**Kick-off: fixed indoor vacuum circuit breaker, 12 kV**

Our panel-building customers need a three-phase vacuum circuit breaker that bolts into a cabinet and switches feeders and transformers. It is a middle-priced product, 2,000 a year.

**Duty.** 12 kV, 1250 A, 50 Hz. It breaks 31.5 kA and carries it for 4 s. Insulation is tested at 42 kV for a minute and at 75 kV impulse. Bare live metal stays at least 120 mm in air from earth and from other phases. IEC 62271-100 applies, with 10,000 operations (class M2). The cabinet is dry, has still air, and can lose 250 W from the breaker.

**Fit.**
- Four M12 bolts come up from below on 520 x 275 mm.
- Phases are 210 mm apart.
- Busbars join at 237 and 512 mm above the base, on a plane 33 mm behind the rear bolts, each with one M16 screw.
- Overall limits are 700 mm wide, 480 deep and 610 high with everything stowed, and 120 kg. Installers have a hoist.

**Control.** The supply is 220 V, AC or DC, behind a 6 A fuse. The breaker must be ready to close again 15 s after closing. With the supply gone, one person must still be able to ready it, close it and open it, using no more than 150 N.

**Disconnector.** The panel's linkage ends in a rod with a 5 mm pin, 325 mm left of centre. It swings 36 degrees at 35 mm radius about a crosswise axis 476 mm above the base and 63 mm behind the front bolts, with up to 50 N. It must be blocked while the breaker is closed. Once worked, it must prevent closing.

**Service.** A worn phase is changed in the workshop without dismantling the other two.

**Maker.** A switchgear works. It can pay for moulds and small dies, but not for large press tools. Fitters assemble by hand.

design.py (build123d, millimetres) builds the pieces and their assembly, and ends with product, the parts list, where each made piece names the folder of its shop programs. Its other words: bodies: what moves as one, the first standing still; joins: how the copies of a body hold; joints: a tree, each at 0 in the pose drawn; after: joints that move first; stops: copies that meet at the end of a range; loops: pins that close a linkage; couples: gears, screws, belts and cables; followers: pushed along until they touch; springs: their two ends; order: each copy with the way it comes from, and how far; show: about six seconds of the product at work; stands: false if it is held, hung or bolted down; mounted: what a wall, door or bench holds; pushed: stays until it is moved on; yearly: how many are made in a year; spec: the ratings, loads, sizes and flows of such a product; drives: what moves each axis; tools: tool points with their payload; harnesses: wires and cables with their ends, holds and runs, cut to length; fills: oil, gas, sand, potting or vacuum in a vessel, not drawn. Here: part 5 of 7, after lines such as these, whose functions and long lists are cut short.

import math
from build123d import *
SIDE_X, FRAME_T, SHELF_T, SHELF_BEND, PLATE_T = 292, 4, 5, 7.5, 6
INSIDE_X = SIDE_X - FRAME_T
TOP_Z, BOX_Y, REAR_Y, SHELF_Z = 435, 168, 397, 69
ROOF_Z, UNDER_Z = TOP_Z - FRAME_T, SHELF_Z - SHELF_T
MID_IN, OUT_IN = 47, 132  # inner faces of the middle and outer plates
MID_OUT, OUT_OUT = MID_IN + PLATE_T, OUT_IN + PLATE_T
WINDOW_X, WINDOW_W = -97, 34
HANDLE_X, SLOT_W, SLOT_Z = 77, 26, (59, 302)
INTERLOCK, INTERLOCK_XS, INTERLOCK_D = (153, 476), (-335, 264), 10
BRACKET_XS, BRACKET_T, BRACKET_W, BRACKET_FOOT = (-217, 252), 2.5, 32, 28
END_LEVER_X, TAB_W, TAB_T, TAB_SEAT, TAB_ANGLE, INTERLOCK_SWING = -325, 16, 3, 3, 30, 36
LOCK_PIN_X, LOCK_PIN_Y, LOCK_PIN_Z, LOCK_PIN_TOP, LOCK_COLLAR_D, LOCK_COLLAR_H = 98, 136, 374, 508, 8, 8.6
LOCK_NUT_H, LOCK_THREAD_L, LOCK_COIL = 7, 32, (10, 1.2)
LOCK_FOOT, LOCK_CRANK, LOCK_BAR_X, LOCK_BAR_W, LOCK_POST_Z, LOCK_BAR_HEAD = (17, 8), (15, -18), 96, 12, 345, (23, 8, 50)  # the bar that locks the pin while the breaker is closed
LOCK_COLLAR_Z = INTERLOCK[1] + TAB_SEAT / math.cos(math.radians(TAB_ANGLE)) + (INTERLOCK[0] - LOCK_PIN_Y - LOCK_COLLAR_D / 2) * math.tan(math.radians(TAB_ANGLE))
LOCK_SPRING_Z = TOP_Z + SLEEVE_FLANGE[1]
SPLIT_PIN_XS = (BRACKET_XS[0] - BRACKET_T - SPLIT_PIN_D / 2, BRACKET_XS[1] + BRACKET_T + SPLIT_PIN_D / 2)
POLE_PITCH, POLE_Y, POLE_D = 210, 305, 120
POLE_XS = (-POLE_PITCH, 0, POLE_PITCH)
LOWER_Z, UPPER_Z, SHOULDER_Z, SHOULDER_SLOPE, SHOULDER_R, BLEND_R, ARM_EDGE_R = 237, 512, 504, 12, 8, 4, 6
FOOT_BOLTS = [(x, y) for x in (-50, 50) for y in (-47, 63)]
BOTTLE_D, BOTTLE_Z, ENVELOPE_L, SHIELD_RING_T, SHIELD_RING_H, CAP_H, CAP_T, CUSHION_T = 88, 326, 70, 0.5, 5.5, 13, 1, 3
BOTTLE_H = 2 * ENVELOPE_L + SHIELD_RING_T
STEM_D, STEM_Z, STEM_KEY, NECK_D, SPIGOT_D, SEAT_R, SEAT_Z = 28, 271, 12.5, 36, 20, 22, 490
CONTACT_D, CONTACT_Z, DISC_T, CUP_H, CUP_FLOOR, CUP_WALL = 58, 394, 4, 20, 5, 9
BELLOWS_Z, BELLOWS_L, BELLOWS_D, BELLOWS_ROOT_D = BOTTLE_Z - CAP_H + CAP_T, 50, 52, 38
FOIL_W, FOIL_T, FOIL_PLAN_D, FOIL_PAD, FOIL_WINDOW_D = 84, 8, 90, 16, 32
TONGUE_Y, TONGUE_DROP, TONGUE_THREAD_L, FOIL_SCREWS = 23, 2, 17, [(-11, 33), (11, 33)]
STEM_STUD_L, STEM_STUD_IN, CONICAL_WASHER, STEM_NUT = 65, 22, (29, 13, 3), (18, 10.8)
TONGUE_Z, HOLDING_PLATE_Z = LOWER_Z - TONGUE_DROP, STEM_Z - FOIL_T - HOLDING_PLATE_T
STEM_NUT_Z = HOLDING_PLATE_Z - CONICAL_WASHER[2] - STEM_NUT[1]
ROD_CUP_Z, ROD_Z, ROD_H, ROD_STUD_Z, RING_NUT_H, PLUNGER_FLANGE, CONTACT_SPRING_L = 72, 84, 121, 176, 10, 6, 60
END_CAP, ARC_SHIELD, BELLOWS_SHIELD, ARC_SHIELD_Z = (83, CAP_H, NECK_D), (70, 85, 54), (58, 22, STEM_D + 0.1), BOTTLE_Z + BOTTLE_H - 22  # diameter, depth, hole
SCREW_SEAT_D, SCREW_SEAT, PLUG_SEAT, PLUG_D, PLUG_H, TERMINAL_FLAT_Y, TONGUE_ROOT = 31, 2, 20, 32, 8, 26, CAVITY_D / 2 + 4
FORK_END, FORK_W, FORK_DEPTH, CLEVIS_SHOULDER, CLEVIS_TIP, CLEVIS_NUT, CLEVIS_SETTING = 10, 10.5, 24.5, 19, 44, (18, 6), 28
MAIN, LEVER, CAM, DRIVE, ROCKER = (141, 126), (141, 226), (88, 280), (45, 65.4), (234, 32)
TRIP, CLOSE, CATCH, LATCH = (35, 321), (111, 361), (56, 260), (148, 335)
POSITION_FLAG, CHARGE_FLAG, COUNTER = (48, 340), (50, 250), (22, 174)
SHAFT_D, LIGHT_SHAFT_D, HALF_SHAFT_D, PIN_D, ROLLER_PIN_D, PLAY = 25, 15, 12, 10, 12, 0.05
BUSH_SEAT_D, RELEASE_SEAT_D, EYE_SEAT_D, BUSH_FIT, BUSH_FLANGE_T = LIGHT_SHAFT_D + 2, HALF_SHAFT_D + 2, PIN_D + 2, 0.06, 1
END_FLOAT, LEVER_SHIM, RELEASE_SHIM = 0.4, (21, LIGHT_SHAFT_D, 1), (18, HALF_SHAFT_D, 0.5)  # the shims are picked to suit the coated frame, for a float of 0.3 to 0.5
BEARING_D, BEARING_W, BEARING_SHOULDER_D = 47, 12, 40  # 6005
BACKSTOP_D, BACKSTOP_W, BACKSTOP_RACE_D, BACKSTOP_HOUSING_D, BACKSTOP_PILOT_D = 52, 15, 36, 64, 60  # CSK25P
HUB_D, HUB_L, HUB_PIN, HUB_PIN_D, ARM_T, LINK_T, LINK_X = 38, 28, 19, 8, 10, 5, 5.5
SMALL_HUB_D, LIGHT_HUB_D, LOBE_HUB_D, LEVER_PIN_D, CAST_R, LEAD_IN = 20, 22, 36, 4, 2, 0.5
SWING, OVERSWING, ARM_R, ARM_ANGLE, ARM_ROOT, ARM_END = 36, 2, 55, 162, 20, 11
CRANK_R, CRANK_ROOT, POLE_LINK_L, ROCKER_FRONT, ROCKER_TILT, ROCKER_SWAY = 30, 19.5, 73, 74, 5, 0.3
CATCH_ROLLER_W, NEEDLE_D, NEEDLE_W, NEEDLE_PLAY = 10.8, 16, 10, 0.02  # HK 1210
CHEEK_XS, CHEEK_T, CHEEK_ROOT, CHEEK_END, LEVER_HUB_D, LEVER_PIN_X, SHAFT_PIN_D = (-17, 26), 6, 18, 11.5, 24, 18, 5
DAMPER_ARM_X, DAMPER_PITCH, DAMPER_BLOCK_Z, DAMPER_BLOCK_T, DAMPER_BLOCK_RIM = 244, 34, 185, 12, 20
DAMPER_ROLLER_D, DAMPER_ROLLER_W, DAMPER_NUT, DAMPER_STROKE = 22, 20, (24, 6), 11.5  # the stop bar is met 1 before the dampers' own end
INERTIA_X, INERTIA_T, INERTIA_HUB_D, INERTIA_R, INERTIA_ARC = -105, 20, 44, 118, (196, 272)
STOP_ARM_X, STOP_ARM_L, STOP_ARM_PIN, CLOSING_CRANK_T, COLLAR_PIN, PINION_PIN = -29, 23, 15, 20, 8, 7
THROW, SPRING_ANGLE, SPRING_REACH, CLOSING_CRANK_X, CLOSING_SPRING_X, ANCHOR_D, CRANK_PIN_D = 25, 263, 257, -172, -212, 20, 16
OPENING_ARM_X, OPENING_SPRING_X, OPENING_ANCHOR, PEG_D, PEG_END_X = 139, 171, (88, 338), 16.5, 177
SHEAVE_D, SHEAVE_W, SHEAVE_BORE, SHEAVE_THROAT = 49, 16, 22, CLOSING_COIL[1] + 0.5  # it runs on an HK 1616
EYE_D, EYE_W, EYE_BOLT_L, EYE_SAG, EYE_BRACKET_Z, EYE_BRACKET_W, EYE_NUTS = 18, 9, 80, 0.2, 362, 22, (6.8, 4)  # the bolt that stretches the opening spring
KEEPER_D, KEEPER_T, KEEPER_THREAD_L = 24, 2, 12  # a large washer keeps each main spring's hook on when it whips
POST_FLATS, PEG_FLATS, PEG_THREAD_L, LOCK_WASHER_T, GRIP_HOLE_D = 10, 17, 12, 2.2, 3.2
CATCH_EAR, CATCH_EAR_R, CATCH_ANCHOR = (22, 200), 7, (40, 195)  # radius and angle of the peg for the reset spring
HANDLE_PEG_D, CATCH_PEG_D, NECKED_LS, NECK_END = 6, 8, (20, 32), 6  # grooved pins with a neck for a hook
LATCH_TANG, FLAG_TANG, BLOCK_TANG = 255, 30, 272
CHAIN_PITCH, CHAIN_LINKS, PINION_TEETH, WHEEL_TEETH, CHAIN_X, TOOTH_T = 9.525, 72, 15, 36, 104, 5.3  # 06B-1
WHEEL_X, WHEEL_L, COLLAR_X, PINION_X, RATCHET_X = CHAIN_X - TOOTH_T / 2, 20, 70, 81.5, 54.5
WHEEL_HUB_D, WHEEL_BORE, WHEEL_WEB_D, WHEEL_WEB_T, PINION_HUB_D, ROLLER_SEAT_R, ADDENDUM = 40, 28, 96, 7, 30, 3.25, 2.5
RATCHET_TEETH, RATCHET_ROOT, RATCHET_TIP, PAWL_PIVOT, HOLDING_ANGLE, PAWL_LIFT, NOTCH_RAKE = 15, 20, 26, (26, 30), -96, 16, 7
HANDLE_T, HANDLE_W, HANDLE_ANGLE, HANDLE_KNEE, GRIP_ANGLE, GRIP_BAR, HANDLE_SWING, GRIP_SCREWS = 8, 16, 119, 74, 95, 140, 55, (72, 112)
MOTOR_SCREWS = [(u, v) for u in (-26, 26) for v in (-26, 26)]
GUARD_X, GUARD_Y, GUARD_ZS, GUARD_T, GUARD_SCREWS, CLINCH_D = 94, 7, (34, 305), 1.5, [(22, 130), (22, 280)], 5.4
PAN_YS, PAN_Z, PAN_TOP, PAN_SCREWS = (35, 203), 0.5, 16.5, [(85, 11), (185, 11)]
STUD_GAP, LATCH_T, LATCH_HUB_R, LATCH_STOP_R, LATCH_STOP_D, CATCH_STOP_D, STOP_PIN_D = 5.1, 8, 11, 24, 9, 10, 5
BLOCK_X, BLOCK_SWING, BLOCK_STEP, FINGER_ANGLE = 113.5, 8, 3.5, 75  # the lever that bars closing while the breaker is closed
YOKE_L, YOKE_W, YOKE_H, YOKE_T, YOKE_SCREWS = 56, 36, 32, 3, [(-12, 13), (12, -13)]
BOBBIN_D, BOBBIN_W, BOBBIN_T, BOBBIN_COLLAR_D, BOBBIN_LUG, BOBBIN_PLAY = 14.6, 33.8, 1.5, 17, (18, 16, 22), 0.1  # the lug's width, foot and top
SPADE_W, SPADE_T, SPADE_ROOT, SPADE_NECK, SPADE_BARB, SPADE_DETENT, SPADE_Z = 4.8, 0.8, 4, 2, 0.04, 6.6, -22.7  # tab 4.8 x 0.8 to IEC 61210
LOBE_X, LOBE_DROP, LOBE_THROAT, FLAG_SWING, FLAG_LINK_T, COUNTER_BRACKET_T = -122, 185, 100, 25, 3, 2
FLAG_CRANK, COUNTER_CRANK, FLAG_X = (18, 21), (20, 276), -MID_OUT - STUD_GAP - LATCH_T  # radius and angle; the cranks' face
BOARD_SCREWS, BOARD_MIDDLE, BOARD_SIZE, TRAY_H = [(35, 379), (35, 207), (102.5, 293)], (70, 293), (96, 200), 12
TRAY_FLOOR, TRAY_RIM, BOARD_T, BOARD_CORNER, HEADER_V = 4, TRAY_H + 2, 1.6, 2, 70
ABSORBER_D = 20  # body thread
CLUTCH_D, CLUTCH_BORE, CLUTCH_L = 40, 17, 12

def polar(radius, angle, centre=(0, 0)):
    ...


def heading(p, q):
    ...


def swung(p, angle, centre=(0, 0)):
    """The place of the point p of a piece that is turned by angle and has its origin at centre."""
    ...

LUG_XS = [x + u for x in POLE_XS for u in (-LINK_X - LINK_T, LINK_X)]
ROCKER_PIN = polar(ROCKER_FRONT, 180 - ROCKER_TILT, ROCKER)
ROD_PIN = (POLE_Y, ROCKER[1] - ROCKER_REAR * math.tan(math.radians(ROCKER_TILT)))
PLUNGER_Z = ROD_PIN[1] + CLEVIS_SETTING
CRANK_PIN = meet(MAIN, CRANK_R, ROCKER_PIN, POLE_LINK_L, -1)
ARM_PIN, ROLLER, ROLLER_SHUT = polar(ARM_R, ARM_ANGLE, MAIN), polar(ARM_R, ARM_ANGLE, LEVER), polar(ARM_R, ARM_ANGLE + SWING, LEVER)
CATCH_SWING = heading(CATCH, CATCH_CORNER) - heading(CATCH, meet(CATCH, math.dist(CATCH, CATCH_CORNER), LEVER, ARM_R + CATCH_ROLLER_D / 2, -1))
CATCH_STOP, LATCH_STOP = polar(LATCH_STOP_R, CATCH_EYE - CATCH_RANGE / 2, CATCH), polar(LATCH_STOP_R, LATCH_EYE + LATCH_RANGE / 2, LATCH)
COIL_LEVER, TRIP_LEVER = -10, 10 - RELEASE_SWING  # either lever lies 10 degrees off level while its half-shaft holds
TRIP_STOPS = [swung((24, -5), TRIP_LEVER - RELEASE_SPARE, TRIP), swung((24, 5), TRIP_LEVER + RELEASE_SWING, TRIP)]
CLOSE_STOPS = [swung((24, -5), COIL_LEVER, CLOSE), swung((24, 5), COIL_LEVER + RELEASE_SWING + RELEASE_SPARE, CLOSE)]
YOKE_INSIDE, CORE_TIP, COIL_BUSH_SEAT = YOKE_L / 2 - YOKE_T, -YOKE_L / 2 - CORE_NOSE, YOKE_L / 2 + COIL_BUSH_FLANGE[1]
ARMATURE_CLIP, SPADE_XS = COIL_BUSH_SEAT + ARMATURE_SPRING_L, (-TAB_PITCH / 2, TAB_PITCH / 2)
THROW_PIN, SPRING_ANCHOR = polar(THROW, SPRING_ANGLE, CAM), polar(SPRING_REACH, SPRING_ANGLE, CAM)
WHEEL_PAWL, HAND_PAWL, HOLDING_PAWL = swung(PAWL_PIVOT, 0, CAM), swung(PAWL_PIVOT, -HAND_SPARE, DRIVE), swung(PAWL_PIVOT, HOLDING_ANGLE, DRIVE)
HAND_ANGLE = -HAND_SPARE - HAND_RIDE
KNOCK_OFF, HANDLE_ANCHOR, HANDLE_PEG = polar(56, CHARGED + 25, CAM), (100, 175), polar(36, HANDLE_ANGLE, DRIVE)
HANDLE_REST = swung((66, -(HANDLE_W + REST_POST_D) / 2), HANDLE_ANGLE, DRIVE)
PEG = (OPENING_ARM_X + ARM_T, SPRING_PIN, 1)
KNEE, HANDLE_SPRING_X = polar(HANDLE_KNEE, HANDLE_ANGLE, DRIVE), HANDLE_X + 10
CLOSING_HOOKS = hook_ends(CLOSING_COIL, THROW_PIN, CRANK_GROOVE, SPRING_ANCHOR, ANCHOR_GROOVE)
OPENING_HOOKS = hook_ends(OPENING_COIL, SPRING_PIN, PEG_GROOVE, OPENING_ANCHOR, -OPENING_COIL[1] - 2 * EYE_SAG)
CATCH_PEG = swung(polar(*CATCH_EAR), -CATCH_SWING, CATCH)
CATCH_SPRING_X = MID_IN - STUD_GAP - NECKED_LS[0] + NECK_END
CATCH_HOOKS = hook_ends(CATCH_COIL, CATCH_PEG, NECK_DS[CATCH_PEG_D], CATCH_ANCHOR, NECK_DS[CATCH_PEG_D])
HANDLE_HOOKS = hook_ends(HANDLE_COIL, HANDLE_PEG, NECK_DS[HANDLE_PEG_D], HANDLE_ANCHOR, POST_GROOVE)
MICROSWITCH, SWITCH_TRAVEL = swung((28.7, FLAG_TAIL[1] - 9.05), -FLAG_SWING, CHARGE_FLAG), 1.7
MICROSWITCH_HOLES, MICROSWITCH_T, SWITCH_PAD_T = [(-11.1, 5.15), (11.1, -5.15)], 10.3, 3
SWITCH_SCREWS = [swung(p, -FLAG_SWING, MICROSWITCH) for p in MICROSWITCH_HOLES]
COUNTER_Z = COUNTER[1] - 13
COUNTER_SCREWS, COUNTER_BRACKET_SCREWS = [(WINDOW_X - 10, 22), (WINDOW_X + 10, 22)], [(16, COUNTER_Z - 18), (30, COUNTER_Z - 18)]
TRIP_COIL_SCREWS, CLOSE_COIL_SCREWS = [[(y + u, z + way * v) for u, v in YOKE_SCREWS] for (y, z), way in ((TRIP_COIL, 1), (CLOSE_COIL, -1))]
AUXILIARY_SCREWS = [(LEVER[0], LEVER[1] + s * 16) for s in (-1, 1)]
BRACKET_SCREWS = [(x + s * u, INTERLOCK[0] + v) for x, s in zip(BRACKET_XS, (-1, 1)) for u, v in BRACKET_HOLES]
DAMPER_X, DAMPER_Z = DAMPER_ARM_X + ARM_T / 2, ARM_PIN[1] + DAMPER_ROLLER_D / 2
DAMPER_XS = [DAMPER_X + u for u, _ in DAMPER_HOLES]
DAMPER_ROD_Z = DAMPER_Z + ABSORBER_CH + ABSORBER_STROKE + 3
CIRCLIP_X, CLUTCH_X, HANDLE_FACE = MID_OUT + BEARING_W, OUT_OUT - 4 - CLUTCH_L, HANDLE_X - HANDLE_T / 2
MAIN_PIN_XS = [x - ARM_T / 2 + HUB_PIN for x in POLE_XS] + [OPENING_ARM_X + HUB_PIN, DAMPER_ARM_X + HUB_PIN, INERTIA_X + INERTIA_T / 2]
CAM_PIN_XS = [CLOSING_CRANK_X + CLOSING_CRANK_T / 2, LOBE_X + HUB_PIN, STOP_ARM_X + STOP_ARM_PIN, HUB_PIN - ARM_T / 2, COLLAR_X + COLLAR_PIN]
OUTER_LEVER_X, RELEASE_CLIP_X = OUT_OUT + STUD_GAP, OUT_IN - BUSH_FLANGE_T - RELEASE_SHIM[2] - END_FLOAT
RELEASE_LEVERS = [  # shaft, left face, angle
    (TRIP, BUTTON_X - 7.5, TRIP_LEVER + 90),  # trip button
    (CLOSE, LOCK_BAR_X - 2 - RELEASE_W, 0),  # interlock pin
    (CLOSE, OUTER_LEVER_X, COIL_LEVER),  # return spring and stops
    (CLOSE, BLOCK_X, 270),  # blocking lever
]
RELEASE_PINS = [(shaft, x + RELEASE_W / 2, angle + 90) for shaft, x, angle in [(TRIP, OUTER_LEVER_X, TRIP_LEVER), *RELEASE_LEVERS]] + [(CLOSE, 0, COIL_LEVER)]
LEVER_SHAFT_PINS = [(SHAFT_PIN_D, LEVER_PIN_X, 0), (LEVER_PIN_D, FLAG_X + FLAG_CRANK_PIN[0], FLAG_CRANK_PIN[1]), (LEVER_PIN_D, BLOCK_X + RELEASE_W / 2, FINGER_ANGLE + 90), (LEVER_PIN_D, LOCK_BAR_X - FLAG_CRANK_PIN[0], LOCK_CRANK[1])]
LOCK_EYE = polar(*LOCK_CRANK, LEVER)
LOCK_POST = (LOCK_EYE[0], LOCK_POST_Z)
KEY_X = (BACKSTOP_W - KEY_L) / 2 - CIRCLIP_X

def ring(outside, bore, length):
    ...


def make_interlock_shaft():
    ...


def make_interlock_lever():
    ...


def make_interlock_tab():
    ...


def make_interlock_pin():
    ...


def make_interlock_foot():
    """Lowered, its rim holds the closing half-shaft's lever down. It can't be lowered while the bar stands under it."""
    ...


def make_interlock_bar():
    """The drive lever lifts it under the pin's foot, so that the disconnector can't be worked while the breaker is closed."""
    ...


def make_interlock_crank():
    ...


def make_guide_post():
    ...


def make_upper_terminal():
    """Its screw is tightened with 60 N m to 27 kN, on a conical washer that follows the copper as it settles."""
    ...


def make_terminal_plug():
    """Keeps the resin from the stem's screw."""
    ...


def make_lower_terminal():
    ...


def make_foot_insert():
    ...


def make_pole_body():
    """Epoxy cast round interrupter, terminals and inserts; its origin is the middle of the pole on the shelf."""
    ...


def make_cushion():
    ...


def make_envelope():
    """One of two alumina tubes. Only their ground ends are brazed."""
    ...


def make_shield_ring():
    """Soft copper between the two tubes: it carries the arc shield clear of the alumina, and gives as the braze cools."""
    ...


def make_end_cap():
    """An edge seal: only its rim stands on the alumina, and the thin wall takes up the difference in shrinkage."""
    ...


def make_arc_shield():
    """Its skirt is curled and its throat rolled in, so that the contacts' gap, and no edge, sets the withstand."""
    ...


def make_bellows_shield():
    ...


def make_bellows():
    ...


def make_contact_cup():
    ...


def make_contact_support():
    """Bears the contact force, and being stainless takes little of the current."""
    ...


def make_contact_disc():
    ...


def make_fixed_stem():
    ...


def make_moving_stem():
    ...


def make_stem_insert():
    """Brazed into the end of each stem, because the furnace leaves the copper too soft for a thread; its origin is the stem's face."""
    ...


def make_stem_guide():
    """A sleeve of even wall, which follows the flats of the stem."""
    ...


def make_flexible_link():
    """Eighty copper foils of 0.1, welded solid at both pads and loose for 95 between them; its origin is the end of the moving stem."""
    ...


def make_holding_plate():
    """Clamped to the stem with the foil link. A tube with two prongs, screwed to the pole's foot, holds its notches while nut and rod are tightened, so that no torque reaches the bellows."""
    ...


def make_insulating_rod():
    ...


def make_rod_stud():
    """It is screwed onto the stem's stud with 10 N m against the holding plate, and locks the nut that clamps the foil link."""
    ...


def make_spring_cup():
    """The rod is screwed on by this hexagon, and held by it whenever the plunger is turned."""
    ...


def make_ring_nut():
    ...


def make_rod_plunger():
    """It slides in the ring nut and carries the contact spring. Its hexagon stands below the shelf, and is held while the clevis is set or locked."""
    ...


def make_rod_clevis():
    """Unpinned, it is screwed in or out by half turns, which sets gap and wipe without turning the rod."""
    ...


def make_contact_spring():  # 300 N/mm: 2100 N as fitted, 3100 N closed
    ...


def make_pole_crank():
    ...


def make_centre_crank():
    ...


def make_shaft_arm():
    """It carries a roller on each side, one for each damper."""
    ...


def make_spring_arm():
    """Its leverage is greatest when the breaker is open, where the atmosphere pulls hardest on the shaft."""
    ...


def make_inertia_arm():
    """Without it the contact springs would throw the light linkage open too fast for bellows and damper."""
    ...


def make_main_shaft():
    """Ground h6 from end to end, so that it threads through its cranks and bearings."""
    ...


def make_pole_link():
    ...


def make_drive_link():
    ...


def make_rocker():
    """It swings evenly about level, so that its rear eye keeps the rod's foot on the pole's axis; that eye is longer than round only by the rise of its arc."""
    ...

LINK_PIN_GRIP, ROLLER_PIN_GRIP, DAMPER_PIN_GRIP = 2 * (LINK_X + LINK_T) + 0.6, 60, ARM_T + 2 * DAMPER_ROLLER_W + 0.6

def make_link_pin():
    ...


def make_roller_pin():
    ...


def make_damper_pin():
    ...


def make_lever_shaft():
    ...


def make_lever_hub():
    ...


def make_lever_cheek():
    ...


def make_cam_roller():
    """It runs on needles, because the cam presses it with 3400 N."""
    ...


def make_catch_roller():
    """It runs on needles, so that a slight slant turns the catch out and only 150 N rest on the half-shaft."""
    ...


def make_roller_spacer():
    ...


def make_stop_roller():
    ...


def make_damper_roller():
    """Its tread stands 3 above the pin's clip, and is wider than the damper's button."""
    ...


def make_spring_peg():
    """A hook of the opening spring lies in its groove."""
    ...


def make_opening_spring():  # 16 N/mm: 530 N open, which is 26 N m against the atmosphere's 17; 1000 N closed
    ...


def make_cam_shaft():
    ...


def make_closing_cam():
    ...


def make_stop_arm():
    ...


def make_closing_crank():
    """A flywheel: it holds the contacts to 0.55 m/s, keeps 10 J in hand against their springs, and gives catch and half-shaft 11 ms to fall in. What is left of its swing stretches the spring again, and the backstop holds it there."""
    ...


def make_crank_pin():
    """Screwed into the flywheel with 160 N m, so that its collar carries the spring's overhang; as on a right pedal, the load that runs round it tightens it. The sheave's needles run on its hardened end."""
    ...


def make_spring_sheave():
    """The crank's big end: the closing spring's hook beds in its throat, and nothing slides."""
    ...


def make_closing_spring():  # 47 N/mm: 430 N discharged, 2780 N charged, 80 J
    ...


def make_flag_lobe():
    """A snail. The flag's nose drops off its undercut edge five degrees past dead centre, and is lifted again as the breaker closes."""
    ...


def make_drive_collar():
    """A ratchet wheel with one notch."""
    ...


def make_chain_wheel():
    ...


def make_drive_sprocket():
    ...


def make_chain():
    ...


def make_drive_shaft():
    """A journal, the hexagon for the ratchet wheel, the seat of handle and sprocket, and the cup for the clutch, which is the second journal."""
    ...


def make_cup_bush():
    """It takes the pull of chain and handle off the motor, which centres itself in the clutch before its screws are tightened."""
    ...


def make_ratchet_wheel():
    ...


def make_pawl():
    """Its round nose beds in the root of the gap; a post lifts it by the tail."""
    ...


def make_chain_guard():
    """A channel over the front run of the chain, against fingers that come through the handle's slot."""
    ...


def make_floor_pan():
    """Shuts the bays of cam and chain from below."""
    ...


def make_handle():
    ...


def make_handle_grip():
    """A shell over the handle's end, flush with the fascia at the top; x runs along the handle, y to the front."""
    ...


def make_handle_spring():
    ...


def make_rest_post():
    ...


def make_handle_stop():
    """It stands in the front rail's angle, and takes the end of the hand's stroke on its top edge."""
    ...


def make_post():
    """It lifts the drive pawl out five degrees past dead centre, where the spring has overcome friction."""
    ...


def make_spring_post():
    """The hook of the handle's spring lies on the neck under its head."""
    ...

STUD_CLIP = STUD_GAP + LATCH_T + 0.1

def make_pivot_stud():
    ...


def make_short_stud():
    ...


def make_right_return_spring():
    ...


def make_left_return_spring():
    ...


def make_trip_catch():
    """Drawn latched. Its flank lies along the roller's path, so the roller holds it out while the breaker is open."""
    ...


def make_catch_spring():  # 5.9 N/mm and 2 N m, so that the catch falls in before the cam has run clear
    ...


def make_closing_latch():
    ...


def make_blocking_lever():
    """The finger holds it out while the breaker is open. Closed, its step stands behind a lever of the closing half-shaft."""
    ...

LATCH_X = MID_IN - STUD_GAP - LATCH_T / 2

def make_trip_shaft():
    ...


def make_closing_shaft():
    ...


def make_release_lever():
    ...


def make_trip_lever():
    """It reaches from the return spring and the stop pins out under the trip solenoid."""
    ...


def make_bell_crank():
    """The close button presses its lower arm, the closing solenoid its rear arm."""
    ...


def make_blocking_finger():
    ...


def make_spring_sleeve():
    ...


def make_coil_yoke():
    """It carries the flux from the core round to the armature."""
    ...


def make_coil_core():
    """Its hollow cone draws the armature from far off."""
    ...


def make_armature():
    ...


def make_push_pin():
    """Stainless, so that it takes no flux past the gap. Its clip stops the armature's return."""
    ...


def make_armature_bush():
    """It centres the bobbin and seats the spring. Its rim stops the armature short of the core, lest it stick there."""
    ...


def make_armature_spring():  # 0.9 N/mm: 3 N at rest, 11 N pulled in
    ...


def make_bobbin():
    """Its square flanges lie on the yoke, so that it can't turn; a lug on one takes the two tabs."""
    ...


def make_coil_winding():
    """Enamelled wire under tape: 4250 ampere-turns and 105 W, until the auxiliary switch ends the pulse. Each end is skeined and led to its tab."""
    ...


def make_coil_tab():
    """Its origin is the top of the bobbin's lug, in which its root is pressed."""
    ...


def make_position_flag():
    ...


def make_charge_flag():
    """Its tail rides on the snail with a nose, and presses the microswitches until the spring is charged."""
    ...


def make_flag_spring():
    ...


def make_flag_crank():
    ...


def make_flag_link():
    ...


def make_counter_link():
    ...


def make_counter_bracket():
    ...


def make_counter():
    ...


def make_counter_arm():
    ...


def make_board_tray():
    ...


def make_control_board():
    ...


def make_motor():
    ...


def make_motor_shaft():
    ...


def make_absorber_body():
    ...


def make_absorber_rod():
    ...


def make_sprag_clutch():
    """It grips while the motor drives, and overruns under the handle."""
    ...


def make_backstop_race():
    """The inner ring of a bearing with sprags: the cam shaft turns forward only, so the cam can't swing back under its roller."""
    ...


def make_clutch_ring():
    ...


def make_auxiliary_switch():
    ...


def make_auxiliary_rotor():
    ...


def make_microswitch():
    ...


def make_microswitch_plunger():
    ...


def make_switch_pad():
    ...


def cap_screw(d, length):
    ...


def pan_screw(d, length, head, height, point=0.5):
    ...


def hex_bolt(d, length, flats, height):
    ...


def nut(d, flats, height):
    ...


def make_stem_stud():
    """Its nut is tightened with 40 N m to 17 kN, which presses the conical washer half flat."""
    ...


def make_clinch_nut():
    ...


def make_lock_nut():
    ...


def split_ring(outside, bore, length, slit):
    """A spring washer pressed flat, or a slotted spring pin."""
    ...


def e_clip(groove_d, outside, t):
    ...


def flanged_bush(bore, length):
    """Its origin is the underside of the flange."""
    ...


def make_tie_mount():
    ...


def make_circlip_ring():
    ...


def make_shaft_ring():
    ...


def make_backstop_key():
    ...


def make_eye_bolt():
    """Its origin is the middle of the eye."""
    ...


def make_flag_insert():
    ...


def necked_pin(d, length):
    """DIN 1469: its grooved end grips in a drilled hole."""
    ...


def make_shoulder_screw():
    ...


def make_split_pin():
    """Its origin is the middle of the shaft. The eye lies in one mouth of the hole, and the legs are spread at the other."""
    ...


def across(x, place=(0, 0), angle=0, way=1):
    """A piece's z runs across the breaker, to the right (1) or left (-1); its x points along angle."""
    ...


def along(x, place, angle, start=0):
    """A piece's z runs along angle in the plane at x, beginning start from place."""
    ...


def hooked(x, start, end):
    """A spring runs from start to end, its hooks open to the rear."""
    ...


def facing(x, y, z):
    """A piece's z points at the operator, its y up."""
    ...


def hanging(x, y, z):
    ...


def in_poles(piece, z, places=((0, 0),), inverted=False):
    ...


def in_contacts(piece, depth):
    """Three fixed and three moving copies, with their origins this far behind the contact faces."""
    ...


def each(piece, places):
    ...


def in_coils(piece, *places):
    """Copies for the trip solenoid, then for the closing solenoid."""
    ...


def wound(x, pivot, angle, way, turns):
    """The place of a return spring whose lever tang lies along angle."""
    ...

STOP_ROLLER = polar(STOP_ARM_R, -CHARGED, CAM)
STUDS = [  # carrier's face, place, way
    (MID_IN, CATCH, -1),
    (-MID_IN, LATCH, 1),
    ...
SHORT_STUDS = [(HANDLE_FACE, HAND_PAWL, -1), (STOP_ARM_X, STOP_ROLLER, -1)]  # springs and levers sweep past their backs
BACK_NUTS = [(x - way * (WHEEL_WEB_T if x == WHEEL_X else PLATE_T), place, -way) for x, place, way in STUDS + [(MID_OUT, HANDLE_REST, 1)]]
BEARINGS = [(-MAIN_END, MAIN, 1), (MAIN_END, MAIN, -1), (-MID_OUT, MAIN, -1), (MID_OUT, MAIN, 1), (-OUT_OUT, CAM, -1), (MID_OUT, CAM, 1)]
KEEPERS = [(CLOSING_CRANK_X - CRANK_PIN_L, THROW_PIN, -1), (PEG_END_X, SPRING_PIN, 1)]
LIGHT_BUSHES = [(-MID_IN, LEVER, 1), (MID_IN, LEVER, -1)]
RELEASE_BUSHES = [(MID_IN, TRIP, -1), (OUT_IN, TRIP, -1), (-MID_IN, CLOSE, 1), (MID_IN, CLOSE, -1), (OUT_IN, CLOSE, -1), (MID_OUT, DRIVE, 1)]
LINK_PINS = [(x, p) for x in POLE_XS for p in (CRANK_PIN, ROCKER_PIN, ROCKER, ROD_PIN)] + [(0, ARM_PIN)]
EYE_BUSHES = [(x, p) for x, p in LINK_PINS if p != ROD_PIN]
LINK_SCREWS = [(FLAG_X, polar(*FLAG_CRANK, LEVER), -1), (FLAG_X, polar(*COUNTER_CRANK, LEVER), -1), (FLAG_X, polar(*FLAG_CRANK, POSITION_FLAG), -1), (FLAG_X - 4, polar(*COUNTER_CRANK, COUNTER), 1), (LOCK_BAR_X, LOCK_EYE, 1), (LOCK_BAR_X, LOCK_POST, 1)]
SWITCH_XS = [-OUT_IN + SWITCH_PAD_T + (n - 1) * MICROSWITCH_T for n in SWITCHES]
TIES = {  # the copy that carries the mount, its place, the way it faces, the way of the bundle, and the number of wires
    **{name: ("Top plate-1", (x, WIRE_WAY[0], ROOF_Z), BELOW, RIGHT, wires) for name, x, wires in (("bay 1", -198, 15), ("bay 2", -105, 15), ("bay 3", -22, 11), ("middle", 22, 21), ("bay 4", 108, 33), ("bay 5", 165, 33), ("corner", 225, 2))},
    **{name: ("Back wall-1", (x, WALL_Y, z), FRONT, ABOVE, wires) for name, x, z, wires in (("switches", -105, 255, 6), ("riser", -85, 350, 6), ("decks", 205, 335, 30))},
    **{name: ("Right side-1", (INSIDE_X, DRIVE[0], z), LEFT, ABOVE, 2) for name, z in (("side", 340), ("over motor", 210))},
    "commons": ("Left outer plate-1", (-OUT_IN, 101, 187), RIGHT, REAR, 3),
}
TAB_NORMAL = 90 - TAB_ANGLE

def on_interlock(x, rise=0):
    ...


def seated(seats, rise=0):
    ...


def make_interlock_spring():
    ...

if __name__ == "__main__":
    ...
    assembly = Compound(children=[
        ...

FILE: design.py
        *each(ring(10, 5.3, 1), [Pos(*p, TOP_Z + BRACKET_T) for p in BRACKET_SCREWS]),  # Bracket washer
        *each(split_ring(9.2, 5.1, 1.2, 0.4), [Pos(*p, TOP_Z + BRACKET_T + 1) for p in BRACKET_SCREWS]),  # Bracket lock washer
        *each(cap_screw(5, 10), [Pos(*p, TOP_Z + BRACKET_T + 2.2) for p in BRACKET_SCREWS]),  # Bracket screw
        across(0, INTERLOCK, -TAB_ANGLE) * make_interlock_shaft(),  # Interlock shaft-1
        *each(make_split_pin(), [along(x, INTERLOCK, TAB_NORMAL) * Rot(0, 0, 90) for x in SPLIT_PIN_XS]),  # Split pin
        on_interlock(END_LEVER_X) * make_interlock_lever(),  # Interlock lever-1
        on_interlock(LOCK_PIN_X) * make_interlock_tab(),  # Interlock tab-1
        *each(split_ring(7.6, 4.1, 0.9, 0.3), [on_interlock(x, TAB_T) for x in (END_LEVER_X, LOCK_PIN_X)] + seated([(-SIDE_X, p, -1) for p in BOARD_SCREWS], 0.8)),  # Small lock washer
        *each(cap_screw(4, 20), [on_interlock(x, TAB_T + 0.9) for x in (END_LEVER_X, LOCK_PIN_X)]),  # Lever screw
        Pos(LOCK_PIN_X, LOCK_PIN_Y, LOCK_PIN_Z) * make_interlock_pin(),  # Interlock pin-1
        Pos(LOCK_PIN_X, LOCK_PIN_Y, LOCK_COLLAR_Z - LOCK_COLLAR_H) * ring(12, 6.4, LOCK_COLLAR_H - LOCK_NUT_H),  # Interlock washer-1
        Pos(LOCK_PIN_X, LOCK_PIN_Y, LOCK_COLLAR_Z - LOCK_NUT_H) * make_lock_nut(),  # Interlock nut-1
        Pos(LOCK_PIN_X, LOCK_PIN_Y, LOCK_SPRING_Z) * make_interlock_spring(),  # Interlock spring-1
        Pos(LOCK_PIN_X, LOCK_PIN_Y, LOCK_PIN_Z) * make_interlock_foot(),  # Interlock foot-1
        across(LOCK_BAR_X, LEVER, LOCK_CRANK[1], -1) * make_interlock_crank(),  # Interlock crank-1
        across(LOCK_BAR_X + 0.5, LOCK_EYE) * make_interlock_bar(),  # Interlock bar-1
        across(MID_OUT, LOCK_POST) * make_guide_post(),  # Guide post-1

        *in_poles(make_pole_body(), SHELF_Z),  # Pole body
        *in_poles(make_foot_insert(), SHELF_Z, FOOT_BOLTS),  # Foot insert
        *in_poles(split_ring(18.1, 10.2, LOCK_WASHER_T, 0.5), UNDER_Z, FOOT_BOLTS, True),  # Pole lock washer
        *in_poles(hex_bolt(10, 25, 16, 6.4), UNDER_Z - LOCK_WASHER_T, FOOT_BOLTS, True),  # Pole bolt
        *in_poles(make_upper_terminal(), UPPER_Z),  # Upper terminal
        *in_poles(ring(*CONICAL_WASHER), UPPER_Z + SCREW_SEAT),  # Stem lock washer
        *in_poles(cap_screw(12, 50), UPPER_Z + SCREW_SEAT + CONICAL_WASHER[2]),  # Stem screw
        *in_poles(make_terminal_plug(), UPPER_Z + PLUG_SEAT),  # Terminal plug
        *in_poles(make_lower_terminal(), LOWER_Z),  # Lower terminal
        *in_poles(make_cushion(), BOTTLE_Z),  # Cushion
        *each(make_envelope(), [Pos(x, POLE_Y, BOTTLE_Z + rise) for rise in (0, BOTTLE_H - ENVELOPE_L) for x in POLE_XS]),  # Envelope
        *in_poles(make_shield_ring(), BOTTLE_Z + ENVELOPE_L),  # Shield ring
        *each(make_end_cap(), [Pos(x, POLE_Y, BOTTLE_Z + BOTTLE_H + CAP_H) for x in POLE_XS] + [hanging(x, POLE_Y, BOTTLE_Z - CAP_H) for x in POLE_XS]),  # End cap
        *in_poles(make_arc_shield(), ARC_SHIELD_Z),  # Arc shield
        *in_poles(ring(64, 58, 0.5), ARC_SHIELD_Z),  # Getter
        *in_poles(make_fixed_stem(), SEAT_Z),  # Fixed stem
        *in_contacts(make_contact_cup(), DISC_T + CUP_H),  # Contact cup
        *in_contacts(make_contact_support(), DISC_T + CUP_H),  # Contact support
        *in_contacts(make_contact_disc(), DISC_T),  # Contact disc
        *in_poles(make_moving_stem(), STEM_Z),  # Moving stem
        *each(make_stem_insert(), [hanging(x, POLE_Y, SEAT_Z) for x in POLE_XS] + [Pos(x, POLE_Y, STEM_Z) for x in POLE_XS]),  # Stem insert
        *in_poles(make_bellows(), BELLOWS_Z),  # Bellows
        *in_poles(make_bellows_shield(), BELLOWS_Z + BELLOWS_L + 1),  # Bellows shield
        *in_poles(make_stem_guide(), BOTTLE_Z - CAP_H),  # Stem guide
        *in_poles(make_flexible_link(), STEM_Z),  # Flexible link
        *in_poles(make_stem_stud(), STEM_Z + STEM_STUD_IN - STEM_STUD_L, inverted=True),  # Stem stud
        *in_poles(make_holding_plate(), HOLDING_PLATE_Z),  # Holding plate
        *in_poles(ring(*CONICAL_WASHER), STEM_NUT_Z + STEM_NUT[1]),  # Stem washer
        *in_poles(nut(12, *STEM_NUT), STEM_NUT_Z + STEM_NUT[1], inverted=True),  # Stem nut
        *in_poles(ring(18, 8.4, 2), TONGUE_Z - FOIL_T, FOIL_SCREWS, True),  # Foil washer
        *in_poles(cap_screw(8, 25), TONGUE_Z - FOIL_T - 2, FOIL_SCREWS, True),  # Foil screw
        *in_poles(make_rod_stud(), ROD_STUD_Z),  # Rod stud
        *in_poles(make_insulating_rod(), ROD_Z),  # Insulating rod
        *in_poles(make_spring_cup(), ROD_CUP_Z),  # Spring cup
        *in_poles(make_ring_nut(), ROD_CUP_Z),  # Ring nut
        *in_poles(make_contact_spring(), ROD_CUP_Z + RING_NUT_H + PLUNGER_FLANGE),  # Contact spring
        *in_poles(make_rod_plunger(), PLUNGER_Z),  # Rod plunger
        *in_poles(nut(12, *CLEVIS_NUT), PLUNGER_Z - CLEVIS_NUT[1]),  # Clevis nut
        *in_poles(make_rod_clevis(), ROD_PIN[1]),  # Rod clevis

        *each(ring(BEARING_D, 32.1, BEARING_W), seated(BEARINGS)),  # Bearing outer ring
        *each(ring(32, SHAFT_D, BEARING_W), seated(BEARINGS)),  # Bearing inner ring
        across(-CIRCLIP_X, CAM) * ring(BACKSTOP_D, BACKSTOP_RACE_D + 0.1, BACKSTOP_W),  # Backstop outer ring-1
        across(-CIRCLIP_X, CAM) * make_backstop_race(),  # Backstop inner ring-1
        across(KEY_X, CAM) * make_backstop_key(),  # Backstop key-1
        *each(make_shaft_ring(), seated([(s * CIRCLIP_X, p, s) for p in (MAIN, CAM) for s in (-1, 1)])),  # Shaft ring
        across(WHEEL_X + WHEEL_L + 0.15, CAM) * make_circlip_ring(),  # Circlip-1
        across(0, MAIN) * make_main_shaft(),  # Main shaft-1
        *each(make_pole_crank(), [across(s * POLE_PITCH - ARM_T / 2, MAIN) for s in (-1, 1)]),  # Pole crank
        across(-ARM_T / 2, MAIN) * make_centre_crank(),  # Centre crank-1
        across(OPENING_ARM_X, MAIN) * make_spring_arm(),  # Spring arm-1
        across(DAMPER_ARM_X, MAIN) * make_shaft_arm(),  # Shaft arm-1
        across(INERTIA_X, MAIN) * make_inertia_arm(),  # Inertia arm-1
        *each(split_ring(HUB_PIN_D, 5, 36, 1), [along(x, MAIN, 0, -18) for x in MAIN_PIN_XS] + [along(x, CAM, 0, -18) for x in CAM_PIN_XS]),  # Hub pin
        *each(make_pole_link(), [across(x, CRANK_PIN, heading(CRANK_PIN, ROCKER_PIN)) for x in LUG_XS]),  # Pole link
        *each(make_rocker(), [across(x - ARM_T / 2, ROCKER, -ROCKER_TILT) for x in POLE_XS]),  # Rocker
        *each(ring(EYE_SEAT_D + BUSH_FIT, PIN_D, ARM_T), [across(x - ARM_T / 2, p) for x, p in EYE_BUSHES]),  # Eye bush
        *each(make_link_pin(), [across(x - LINK_X - LINK_T, p) for x, p in LINK_PINS]),  # Link pin
        *each(e_clip(8, 16, 1), [across(x - LINK_X - LINK_T + LINK_PIN_GRIP, p) for x, p in LINK_PINS]),  # Pin clip
        *each(make_drive_link(), [across(u, ARM_PIN, 90) for u in (-LINK_X - LINK_T, LINK_X)]),  # Drive link
        across(0, LEVER) * make_lever_shaft(),  # Lever shaft-1
        across(0, LEVER) * make_lever_hub(),  # Lever hub-1
        *each(make_lever_cheek(), [across(x, LEVER, ARM_ANGLE) for x in CHEEK_XS]),  # Lever cheek
        across(CHEEK_XS[0], ROLLER) * make_roller_pin(),  # Roller pin-1
        across(CHEEK_XS[0] + ROLLER_PIN_GRIP, ROLLER) * e_clip(9, 18.5, 1.1),  # Roller clip-1
        across(0.1 - LINK_X, ROLLER) * make_cam_roller(),  # Cam roller-1
        across(LINK_X + LINK_T + 0.1, ROLLER) * make_roller_spacer(),  # Roller spacer-1
        across(CHEEK_XS[1] + CHEEK_T + 0.1, ROLLER) * make_catch_roller(),  # Catch roller-1
        *each(ring(NEEDLE_D, ROLLER_PIN_D, NEEDLE_W), [across(x, ROLLER) for x in (CHEEK_XS[1] + CHEEK_T + 0.5, -NEEDLE_W / 2)]),  # Needle bearing
        *each(flanged_bush(LIGHT_SHAFT_D, 7), seated(LIGHT_BUSHES)),  # Shaft bush
        *each(ring(*LEVER_SHIM), seated(LIGHT_BUSHES, BUSH_FLANGE_T)),  # Lever shim
        *each(split_ring(SHAFT_PIN_D, 3, 24, 0.8), [along(LEVER_PIN_X, LEVER, 0, -12), along(PINION_X + PINION_PIN, DRIVE, 0, -12)]),  # Shaft pin
        *each(split_ring(18.1, 10.2, LOCK_WASHER_T, 0.5), seated([PEG])),  # Peg lock washer
        *each(make_spring_peg(), seated([PEG], LOCK_WASHER_T)),  # Spring peg
        hooked(OPENING_SPRING_X, *OPENING_HOOKS) * make_opening_spring(),  # Opening spring-1
        Pos(OPENING_SPRING_X, *OPENING_ANCHOR) * make_eye_bolt(),  # Eye bolt-1
        Pos(OPENING_SPRING_X, OPENING_ANCHOR[0], EYE_BRACKET_Z + DAMPER_BLOCK_T) * nut(8, 13, EYE_NUTS[0]),  # Eye bolt nut-1
        Pos(OPENING_SPRING_X, OPENING_ANCHOR[0], EYE_BRACKET_Z + DAMPER_BLOCK_T + EYE_NUTS[0]) * nut(8, 13, EYE_NUTS[1]),  # Eye bolt lock nut-1
        across(DAMPER_X - DAMPER_PIN_GRIP / 2, ARM_PIN) * make_damper_pin(),  # Damper pin-1
        across(DAMPER_X + DAMPER_PIN_GRIP / 2, ARM_PIN) * e_clip(8, 16, 1),  # Damper clip-1
        *each(make_damper_roller(), seated([(DAMPER_X, ARM_PIN, s) for s in (-1, 1)], ARM_T / 2 + 0.15)),  # Damper roller
        *each(make_absorber_body(), [hanging(x, ARM_PIN[0], DAMPER_ROD_Z - DAMPER_STROKE) for x in DAMPER_XS]),  # Damper
        *each(make_absorber_rod(), [hanging(x, ARM_PIN[0], DAMPER_ROD_Z) for x in DAMPER_XS]),  # Damper rod
        *each(nut(ABSORBER_D, *DAMPER_NUT), [Pos(x, ARM_PIN[0], DAMPER_BLOCK_Z + DAMPER_BLOCK_T) for x in DAMPER_XS]),  # Damper nut

        across(0, CAM) * make_cam_shaft(),  # Cam shaft-1
        across(-ARM_T / 2, CAM) * make_closing_cam(),  # Closing cam-1
        across(STOP_ARM_X, CAM) * make_stop_arm(),  # Stop arm-1
        across(LOBE_X, CAM) * make_flag_lobe(),  # Flag lobe-1
        across(CLOSING_CRANK_X, CAM) * make_closing_crank(),  # Closing crank-1
        across(CLOSING_CRANK_X, THROW_PIN, 0, -1) * make_crank_pin(),  # Crank pin-1
        across(CLOSING_SPRING_X - SHEAVE_W / 2, THROW_PIN) * make_spring_sheave(),  # Spring sheave-1
        across(CLOSING_SPRING_X - SHEAVE_W / 2, THROW_PIN) * ring(SHEAVE_BORE, CRANK_PIN_D, SHEAVE_W),  # Sheave bearing-1
        hooked(CLOSING_SPRING_X, *CLOSING_HOOKS) * make_closing_spring(),  # Closing spring-1
        *each(ring(KEEPER_D, 8.4, KEEPER_T), seated(KEEPERS)),  # Keeper washer
        *each(hex_bolt(8, 12, 13, 5.3), seated(KEEPERS, KEEPER_T)),  # Keeper screw
        across(COLLAR_X, CAM) * make_drive_collar(),  # Drive collar-1
        across(WHEEL_X, CAM) * make_chain_wheel(),  # Chain wheel-1
        across(WHEEL_X, CAM) * ring(WHEEL_BORE + BUSH_FIT, SHAFT_D + PLAY, WHEEL_L),  # Wheel bush-1
        across(CHAIN_X, DRIVE, heading(DRIVE, CAM)) * make_chain(),  # Chain-1
        across(0, DRIVE) * make_drive_shaft(),  # Drive shaft-1
        across(OUT_IN, DRIVE) * make_cup_bush(),  # Cup bush-1
        across(PINION_X, DRIVE) * make_drive_sprocket(),  # Drive sprocket-1
        across(RATCHET_X, DRIVE) * make_ratchet_wheel(),  # Ratchet wheel-1
        across(CLUTCH_X, DRIVE) * make_sprag_clutch(),  # Sprag clutch-1
        across(CLUTCH_X + CLUTCH_L, DRIVE) * make_clutch_ring(),  # Clutch ring-1
        Pos(0, 0, 0) * make_chain_guard(),  # Chain guard-1
        *each(make_clinch_nut(), seated([(OUT_IN - GUARD_T, p, -1) for p in GUARD_SCREWS])),  # Guard nut
        *each(cap_screw(4, 12), seated([(OUT_OUT, p, 1) for p in GUARD_SCREWS])),  # Guard screw
        Pos(0, 0, 0) * make_floor_pan(),  # Floor pan-1
        *each(cap_screw(4, 8), seated([(s * (OUT_OUT + GUARD_T), p, s) for s in (-1, 1) for p in PAN_SCREWS])),  # Pan screw
        across(OUT_OUT, DRIVE) * make_motor(),  # Motor-1
        across(OUT_OUT, DRIVE) * make_motor_shaft(),  # Motor shaft-1
        *each(cap_screw(6, 16), seated([(OUT_IN, swung(p, 0, DRIVE), -1) for p in MOTOR_SCREWS])),  # Motor screw
        across(HANDLE_FACE, DRIVE) * make_handle(),  # Handle-1

        across(HANDLE_X, KNEE, GRIP_ANGLE) * make_handle_grip(),  # Handle grip-1
        *each(pan_screw(2.9, 22, 5.5, 2.4, 2.3), [along(HANDLE_X, polar(u, GRIP_ANGLE, KNEE), GRIP_ANGLE - 90, HANDLE_W / 2) for u in GRIP_SCREWS]),  # Grip screw
        across(HANDLE_FACE, HANDLE_PEG) * necked_pin(HANDLE_PEG_D, NECKED_LS[0]),  # Handle peg-1
        hooked(HANDLE_SPRING_X, *HANDLE_HOOKS) * make_handle_spring(),  # Handle spring-1
        across(MID_OUT, KNOCK_OFF) * make_post(),  # Post-1
        across(MID_OUT, HANDLE_REST) * make_rest_post(),  # Rest post-1
        across(HANDLE_FACE) * make_handle_stop(),  # Handle stop-1
        across(MID_OUT, HANDLE_ANCHOR) * make_spring_post(),  # Spring post-1
        *each(make_pawl(), [across(WHEEL_X - STUD_GAP - LATCH_T, WHEEL_PAWL), across(HANDLE_FACE - STUD_GAP - LATCH_T, HAND_PAWL, HAND_ANGLE), across(MID_OUT + STUD_GAP, HOLDING_PAWL, HOLDING_ANGLE)]),  # Pawl

        *each(make_pivot_stud(), seated(STUDS)),  # Pivot stud
        *each(make_short_stud(), seated(SHORT_STUDS)),  # Short stud
        *each(nut(10, 16, 8.4), seated(BACK_NUTS)),  # Back nut
        *each(e_clip(8, 16, 1), seated(STUDS + SHORT_STUDS, STUD_CLIP)),  # Stud clip
        across(STOP_ARM_X - STUD_GAP, STOP_ROLLER, 0, -1) * make_stop_roller(),  # Stop roller-1
        across(LATCH_X - LATCH_T / 2, CATCH, -CATCH_SWING) * make_trip_catch(),  # Trip catch-1
        across(MID_IN - STUD_GAP, CATCH_PEG, 0, -1) * necked_pin(CATCH_PEG_D, NECKED_LS[0]),  # Catch peg-1
        across(CATCH_SPRING_X + NECKED_LS[1] - NECK_END, CATCH_ANCHOR, 0, -1) * necked_pin(CATCH_PEG_D, NECKED_LS[1]),  # Catch anchor-1
        hooked(CATCH_SPRING_X, *CATCH_HOOKS) * make_catch_spring(),  # Catch spring-1
        across(-LATCH_X - LATCH_T / 2, LATCH) * make_closing_latch(),  # Closing latch-1
        across(OUT_IN - STUD_GAP - LATCH_T, LATCH) * make_blocking_lever(),  # Blocking lever-1
        across(BLOCK_X, LEVER, FINGER_ANGLE) * make_blocking_finger(),  # Blocking finger-1
        *each(split_ring(STOP_PIN_D, 3, 16, 0.8), seated([(MID_OUT, CATCH_STOP, -1), (-MID_OUT, LATCH_STOP, 1)] + [(OUT_IN, p, 1) for p in TRIP_STOPS + CLOSE_STOPS])),  # Stop pin
        *each(make_right_return_spring(), [wound(-MID_IN, LATCH, LATCH_TANG, 1, -1), wound(WHEEL_X, WHEEL_PAWL, 180, -1, 1), wound(HANDLE_FACE, HAND_PAWL, 180 + HAND_ANGLE, -1, 1), wound(OUT_OUT, CLOSE, COIL_LEVER, 1, -1)]),  # Right return spring
        *each(make_left_return_spring(), [wound(MID_OUT, HOLDING_PAWL, 180 + HOLDING_ANGLE, 1, 1), wound(OUT_OUT, TRIP, TRIP_LEVER, 1, 1), wound(OUT_IN, LATCH, BLOCK_TANG, -1, -1)]),  # Left return spring
        across(0, TRIP) * make_trip_shaft(),  # Trip shaft-1
        across(0, CLOSE) * make_closing_shaft(),  # Closing shaft-1
        *each(flanged_bush(HALF_SHAFT_D, 7), seated(RELEASE_BUSHES)),  # Release bush
        *each(ring(*RELEASE_SHIM), seated([(OUT_IN, p, -1) for p in (TRIP, CLOSE)], BUSH_FLANGE_T)),  # Release shim
        *each(e_clip(9, 18.5, 1.1), seated([(RELEASE_CLIP_X, p, -1) for p in (TRIP, CLOSE)])),  # Release clip
        *each(make_spring_sleeve(), [across(OUT_OUT + 0.1, p) for p in (TRIP, CLOSE)]),  # Spring sleeve
        *each(make_release_lever(), [across(x, p, angle) for p, x, angle in RELEASE_LEVERS]),  # Release lever
        across(OUTER_LEVER_X, TRIP, TRIP_LEVER) * make_trip_lever(),  # Trip lever-1
        across(0, CLOSE, COIL_LEVER) * make_bell_crank(),  # Bell crank-1
        *each(split_ring(LEVER_PIN_D, 2.4, 20, 0.6), [along(x, p, angle, -10) for p, x, angle in RELEASE_PINS] + [along(x, LEVER, angle, -10) for _, x, angle in LEVER_SHAFT_PINS[1:]]),  # Lever pin
        *in_coils(make_coil_yoke()),  # Coil yoke
        *in_coils(make_bobbin()),  # Bobbin
        *in_coils(make_coil_winding()),  # Coil winding
        *in_coils(make_coil_tab(), *[Pos(x, BOBBIN_LUG[2], SPADE_Z - SPADE_T / 2) for x in SPADE_XS]),  # Coil tab
        *in_coils(make_coil_core()),  # Coil core
        *in_coils(e_clip(8, 16, 1), Pos(0, 0, -YOKE_L / 2 - 1)),  # Core clip
        *in_coils(make_armature_bush()),  # Armature bush
        *in_coils(make_armature()),  # Armature
        *in_coils(make_push_pin()),  # Push pin
        *in_coils(e_clip(3.2, 7, 0.6), Pos(0, 0, CORE_TIP - 0.6)),  # Push pin clip
        *in_coils(make_armature_spring(), Pos(0, 0, COIL_BUSH_SEAT)),  # Armature spring
        *in_coils(e_clip(9, 18.5, 1.1), Pos(0, 0, ARMATURE_CLIP)),  # Armature clip
        across(OUT_OUT, LEVER) * make_auxiliary_switch(),  # Auxiliary switch-1
        across(OUT_OUT, LEVER) * make_auxiliary_rotor(),  # Auxiliary rotor-1
        *each(cap_screw(4, 10), seated([(OUT_IN, p, -1) for p in TRIP_COIL_SCREWS + AUXILIARY_SCREWS] + [(MID_OUT, p, 1) for p in CLOSE_COIL_SCREWS])),  # Unit screw

        across(FLAG_X, POSITION_FLAG) * make_position_flag(),  # Position flag-1
        across(FLAG_X, polar(*FLAG_CRANK, POSITION_FLAG), 0, -1) * make_flag_insert(),  # Flag insert-1
        across(STUD_GAP - OUT_IN, CHARGE_FLAG, -FLAG_SWING) * make_charge_flag(),  # Charge flag-1
        wound(-OUT_IN, CHARGE_FLAG, FLAG_TANG - FLAG_SWING, 1, 1) * make_flag_spring(),  # Flag spring-1
        across(FLAG_X, LEVER) * make_flag_crank(),  # Flag crank-1
        across(FLAG_X - 3.5, polar(*FLAG_CRANK, LEVER), heading(LEVER, POSITION_FLAG)) * make_flag_link(),  # Flag link-1
        across(FLAG_X - 3.5, polar(*COUNTER_CRANK, LEVER), heading(LEVER, COUNTER)) * make_counter_link(),  # Counter link-1
        *each(make_shoulder_screw(), seated(LINK_SCREWS)),  # Shoulder screw
        Pos(-OUT_IN, 0, COUNTER_Z) * make_counter_bracket(),  # Counter bracket-1
        across(WINDOW_X, COUNTER) * make_counter(),  # Counter-1
        across(WINDOW_X, COUNTER) * make_counter_arm(),  # Counter arm-1
        *each(cap_screw(4, 8), [hanging(*p, COUNTER_Z - COUNTER_BRACKET_T) for p in COUNTER_SCREWS] + [across(COUNTER_BRACKET_T - OUT_IN, p) for p in COUNTER_BRACKET_SCREWS]),  # Counter screw
        across(-OUT_IN, MICROSWITCH, -FLAG_SWING) * make_switch_pad(),  # Switch pad-1
        *each(make_microswitch(), [across(x, MICROSWITCH, -FLAG_SWING) for x in SWITCH_XS]),  # Microswitch
        *each(make_microswitch_plunger(), [across(x, MICROSWITCH, -FLAG_SWING) * Pos(0, -SWITCH_TRAVEL) for x in SWITCH_XS]),  # Microswitch plunger
        *each(cap_screw(3, 45), [across(SWITCH_XS[-1] + MICROSWITCH_T, p) for p in SWITCH_SCREWS]),  # Switch screw
        *each(ring(9, 3.2, 0.8), seated([(-OUT_OUT, p, -1) for p in SWITCH_SCREWS])),  # Switch washer
        *each(nut(3, 5.5, 2.4), seated([(-OUT_OUT, p, -1) for p in SWITCH_SCREWS], 0.8)),  # Switch nut
        across(-INSIDE_X, BOARD_MIDDLE) * make_board_tray(),  # Board tray-1
        across(TRAY_H - INSIDE_X, BOARD_MIDDLE) * make_control_board(),  # Control board-1
        *each(ring(9, 4.3, 0.8), seated([(-SIDE_X, p, -1) for p in BOARD_SCREWS])),  # Board washer
        *each(cap_screw(4, 25), seated([(-SIDE_X, p, -1) for p in BOARD_SCREWS], 1.7)),  # Board screw
        *each(nut(4, 7, 3.2), [across(TRAY_H + BOARD_T - INSIDE_X, p) for p in BOARD_SCREWS]),  # Board nut
        *each(make_tie_mount(), [Plane(origin=at, x_dir=way, z_dir=facing).location for _, at, facing, way, _ in TIES.values()]),  # Tie mount
    ])


# ---- The product
def copies(name, *numbers):
    return [f"{name}-{n}" for n in numbers]


def span(name, first, last):
    return copies(name, *range(first, last + 1))


def made(material, finish, *names, **more):
    return {name: {"folder": name.lower().replace(" ", "_"), "material": material, "finish": finish, **more} for name in names}
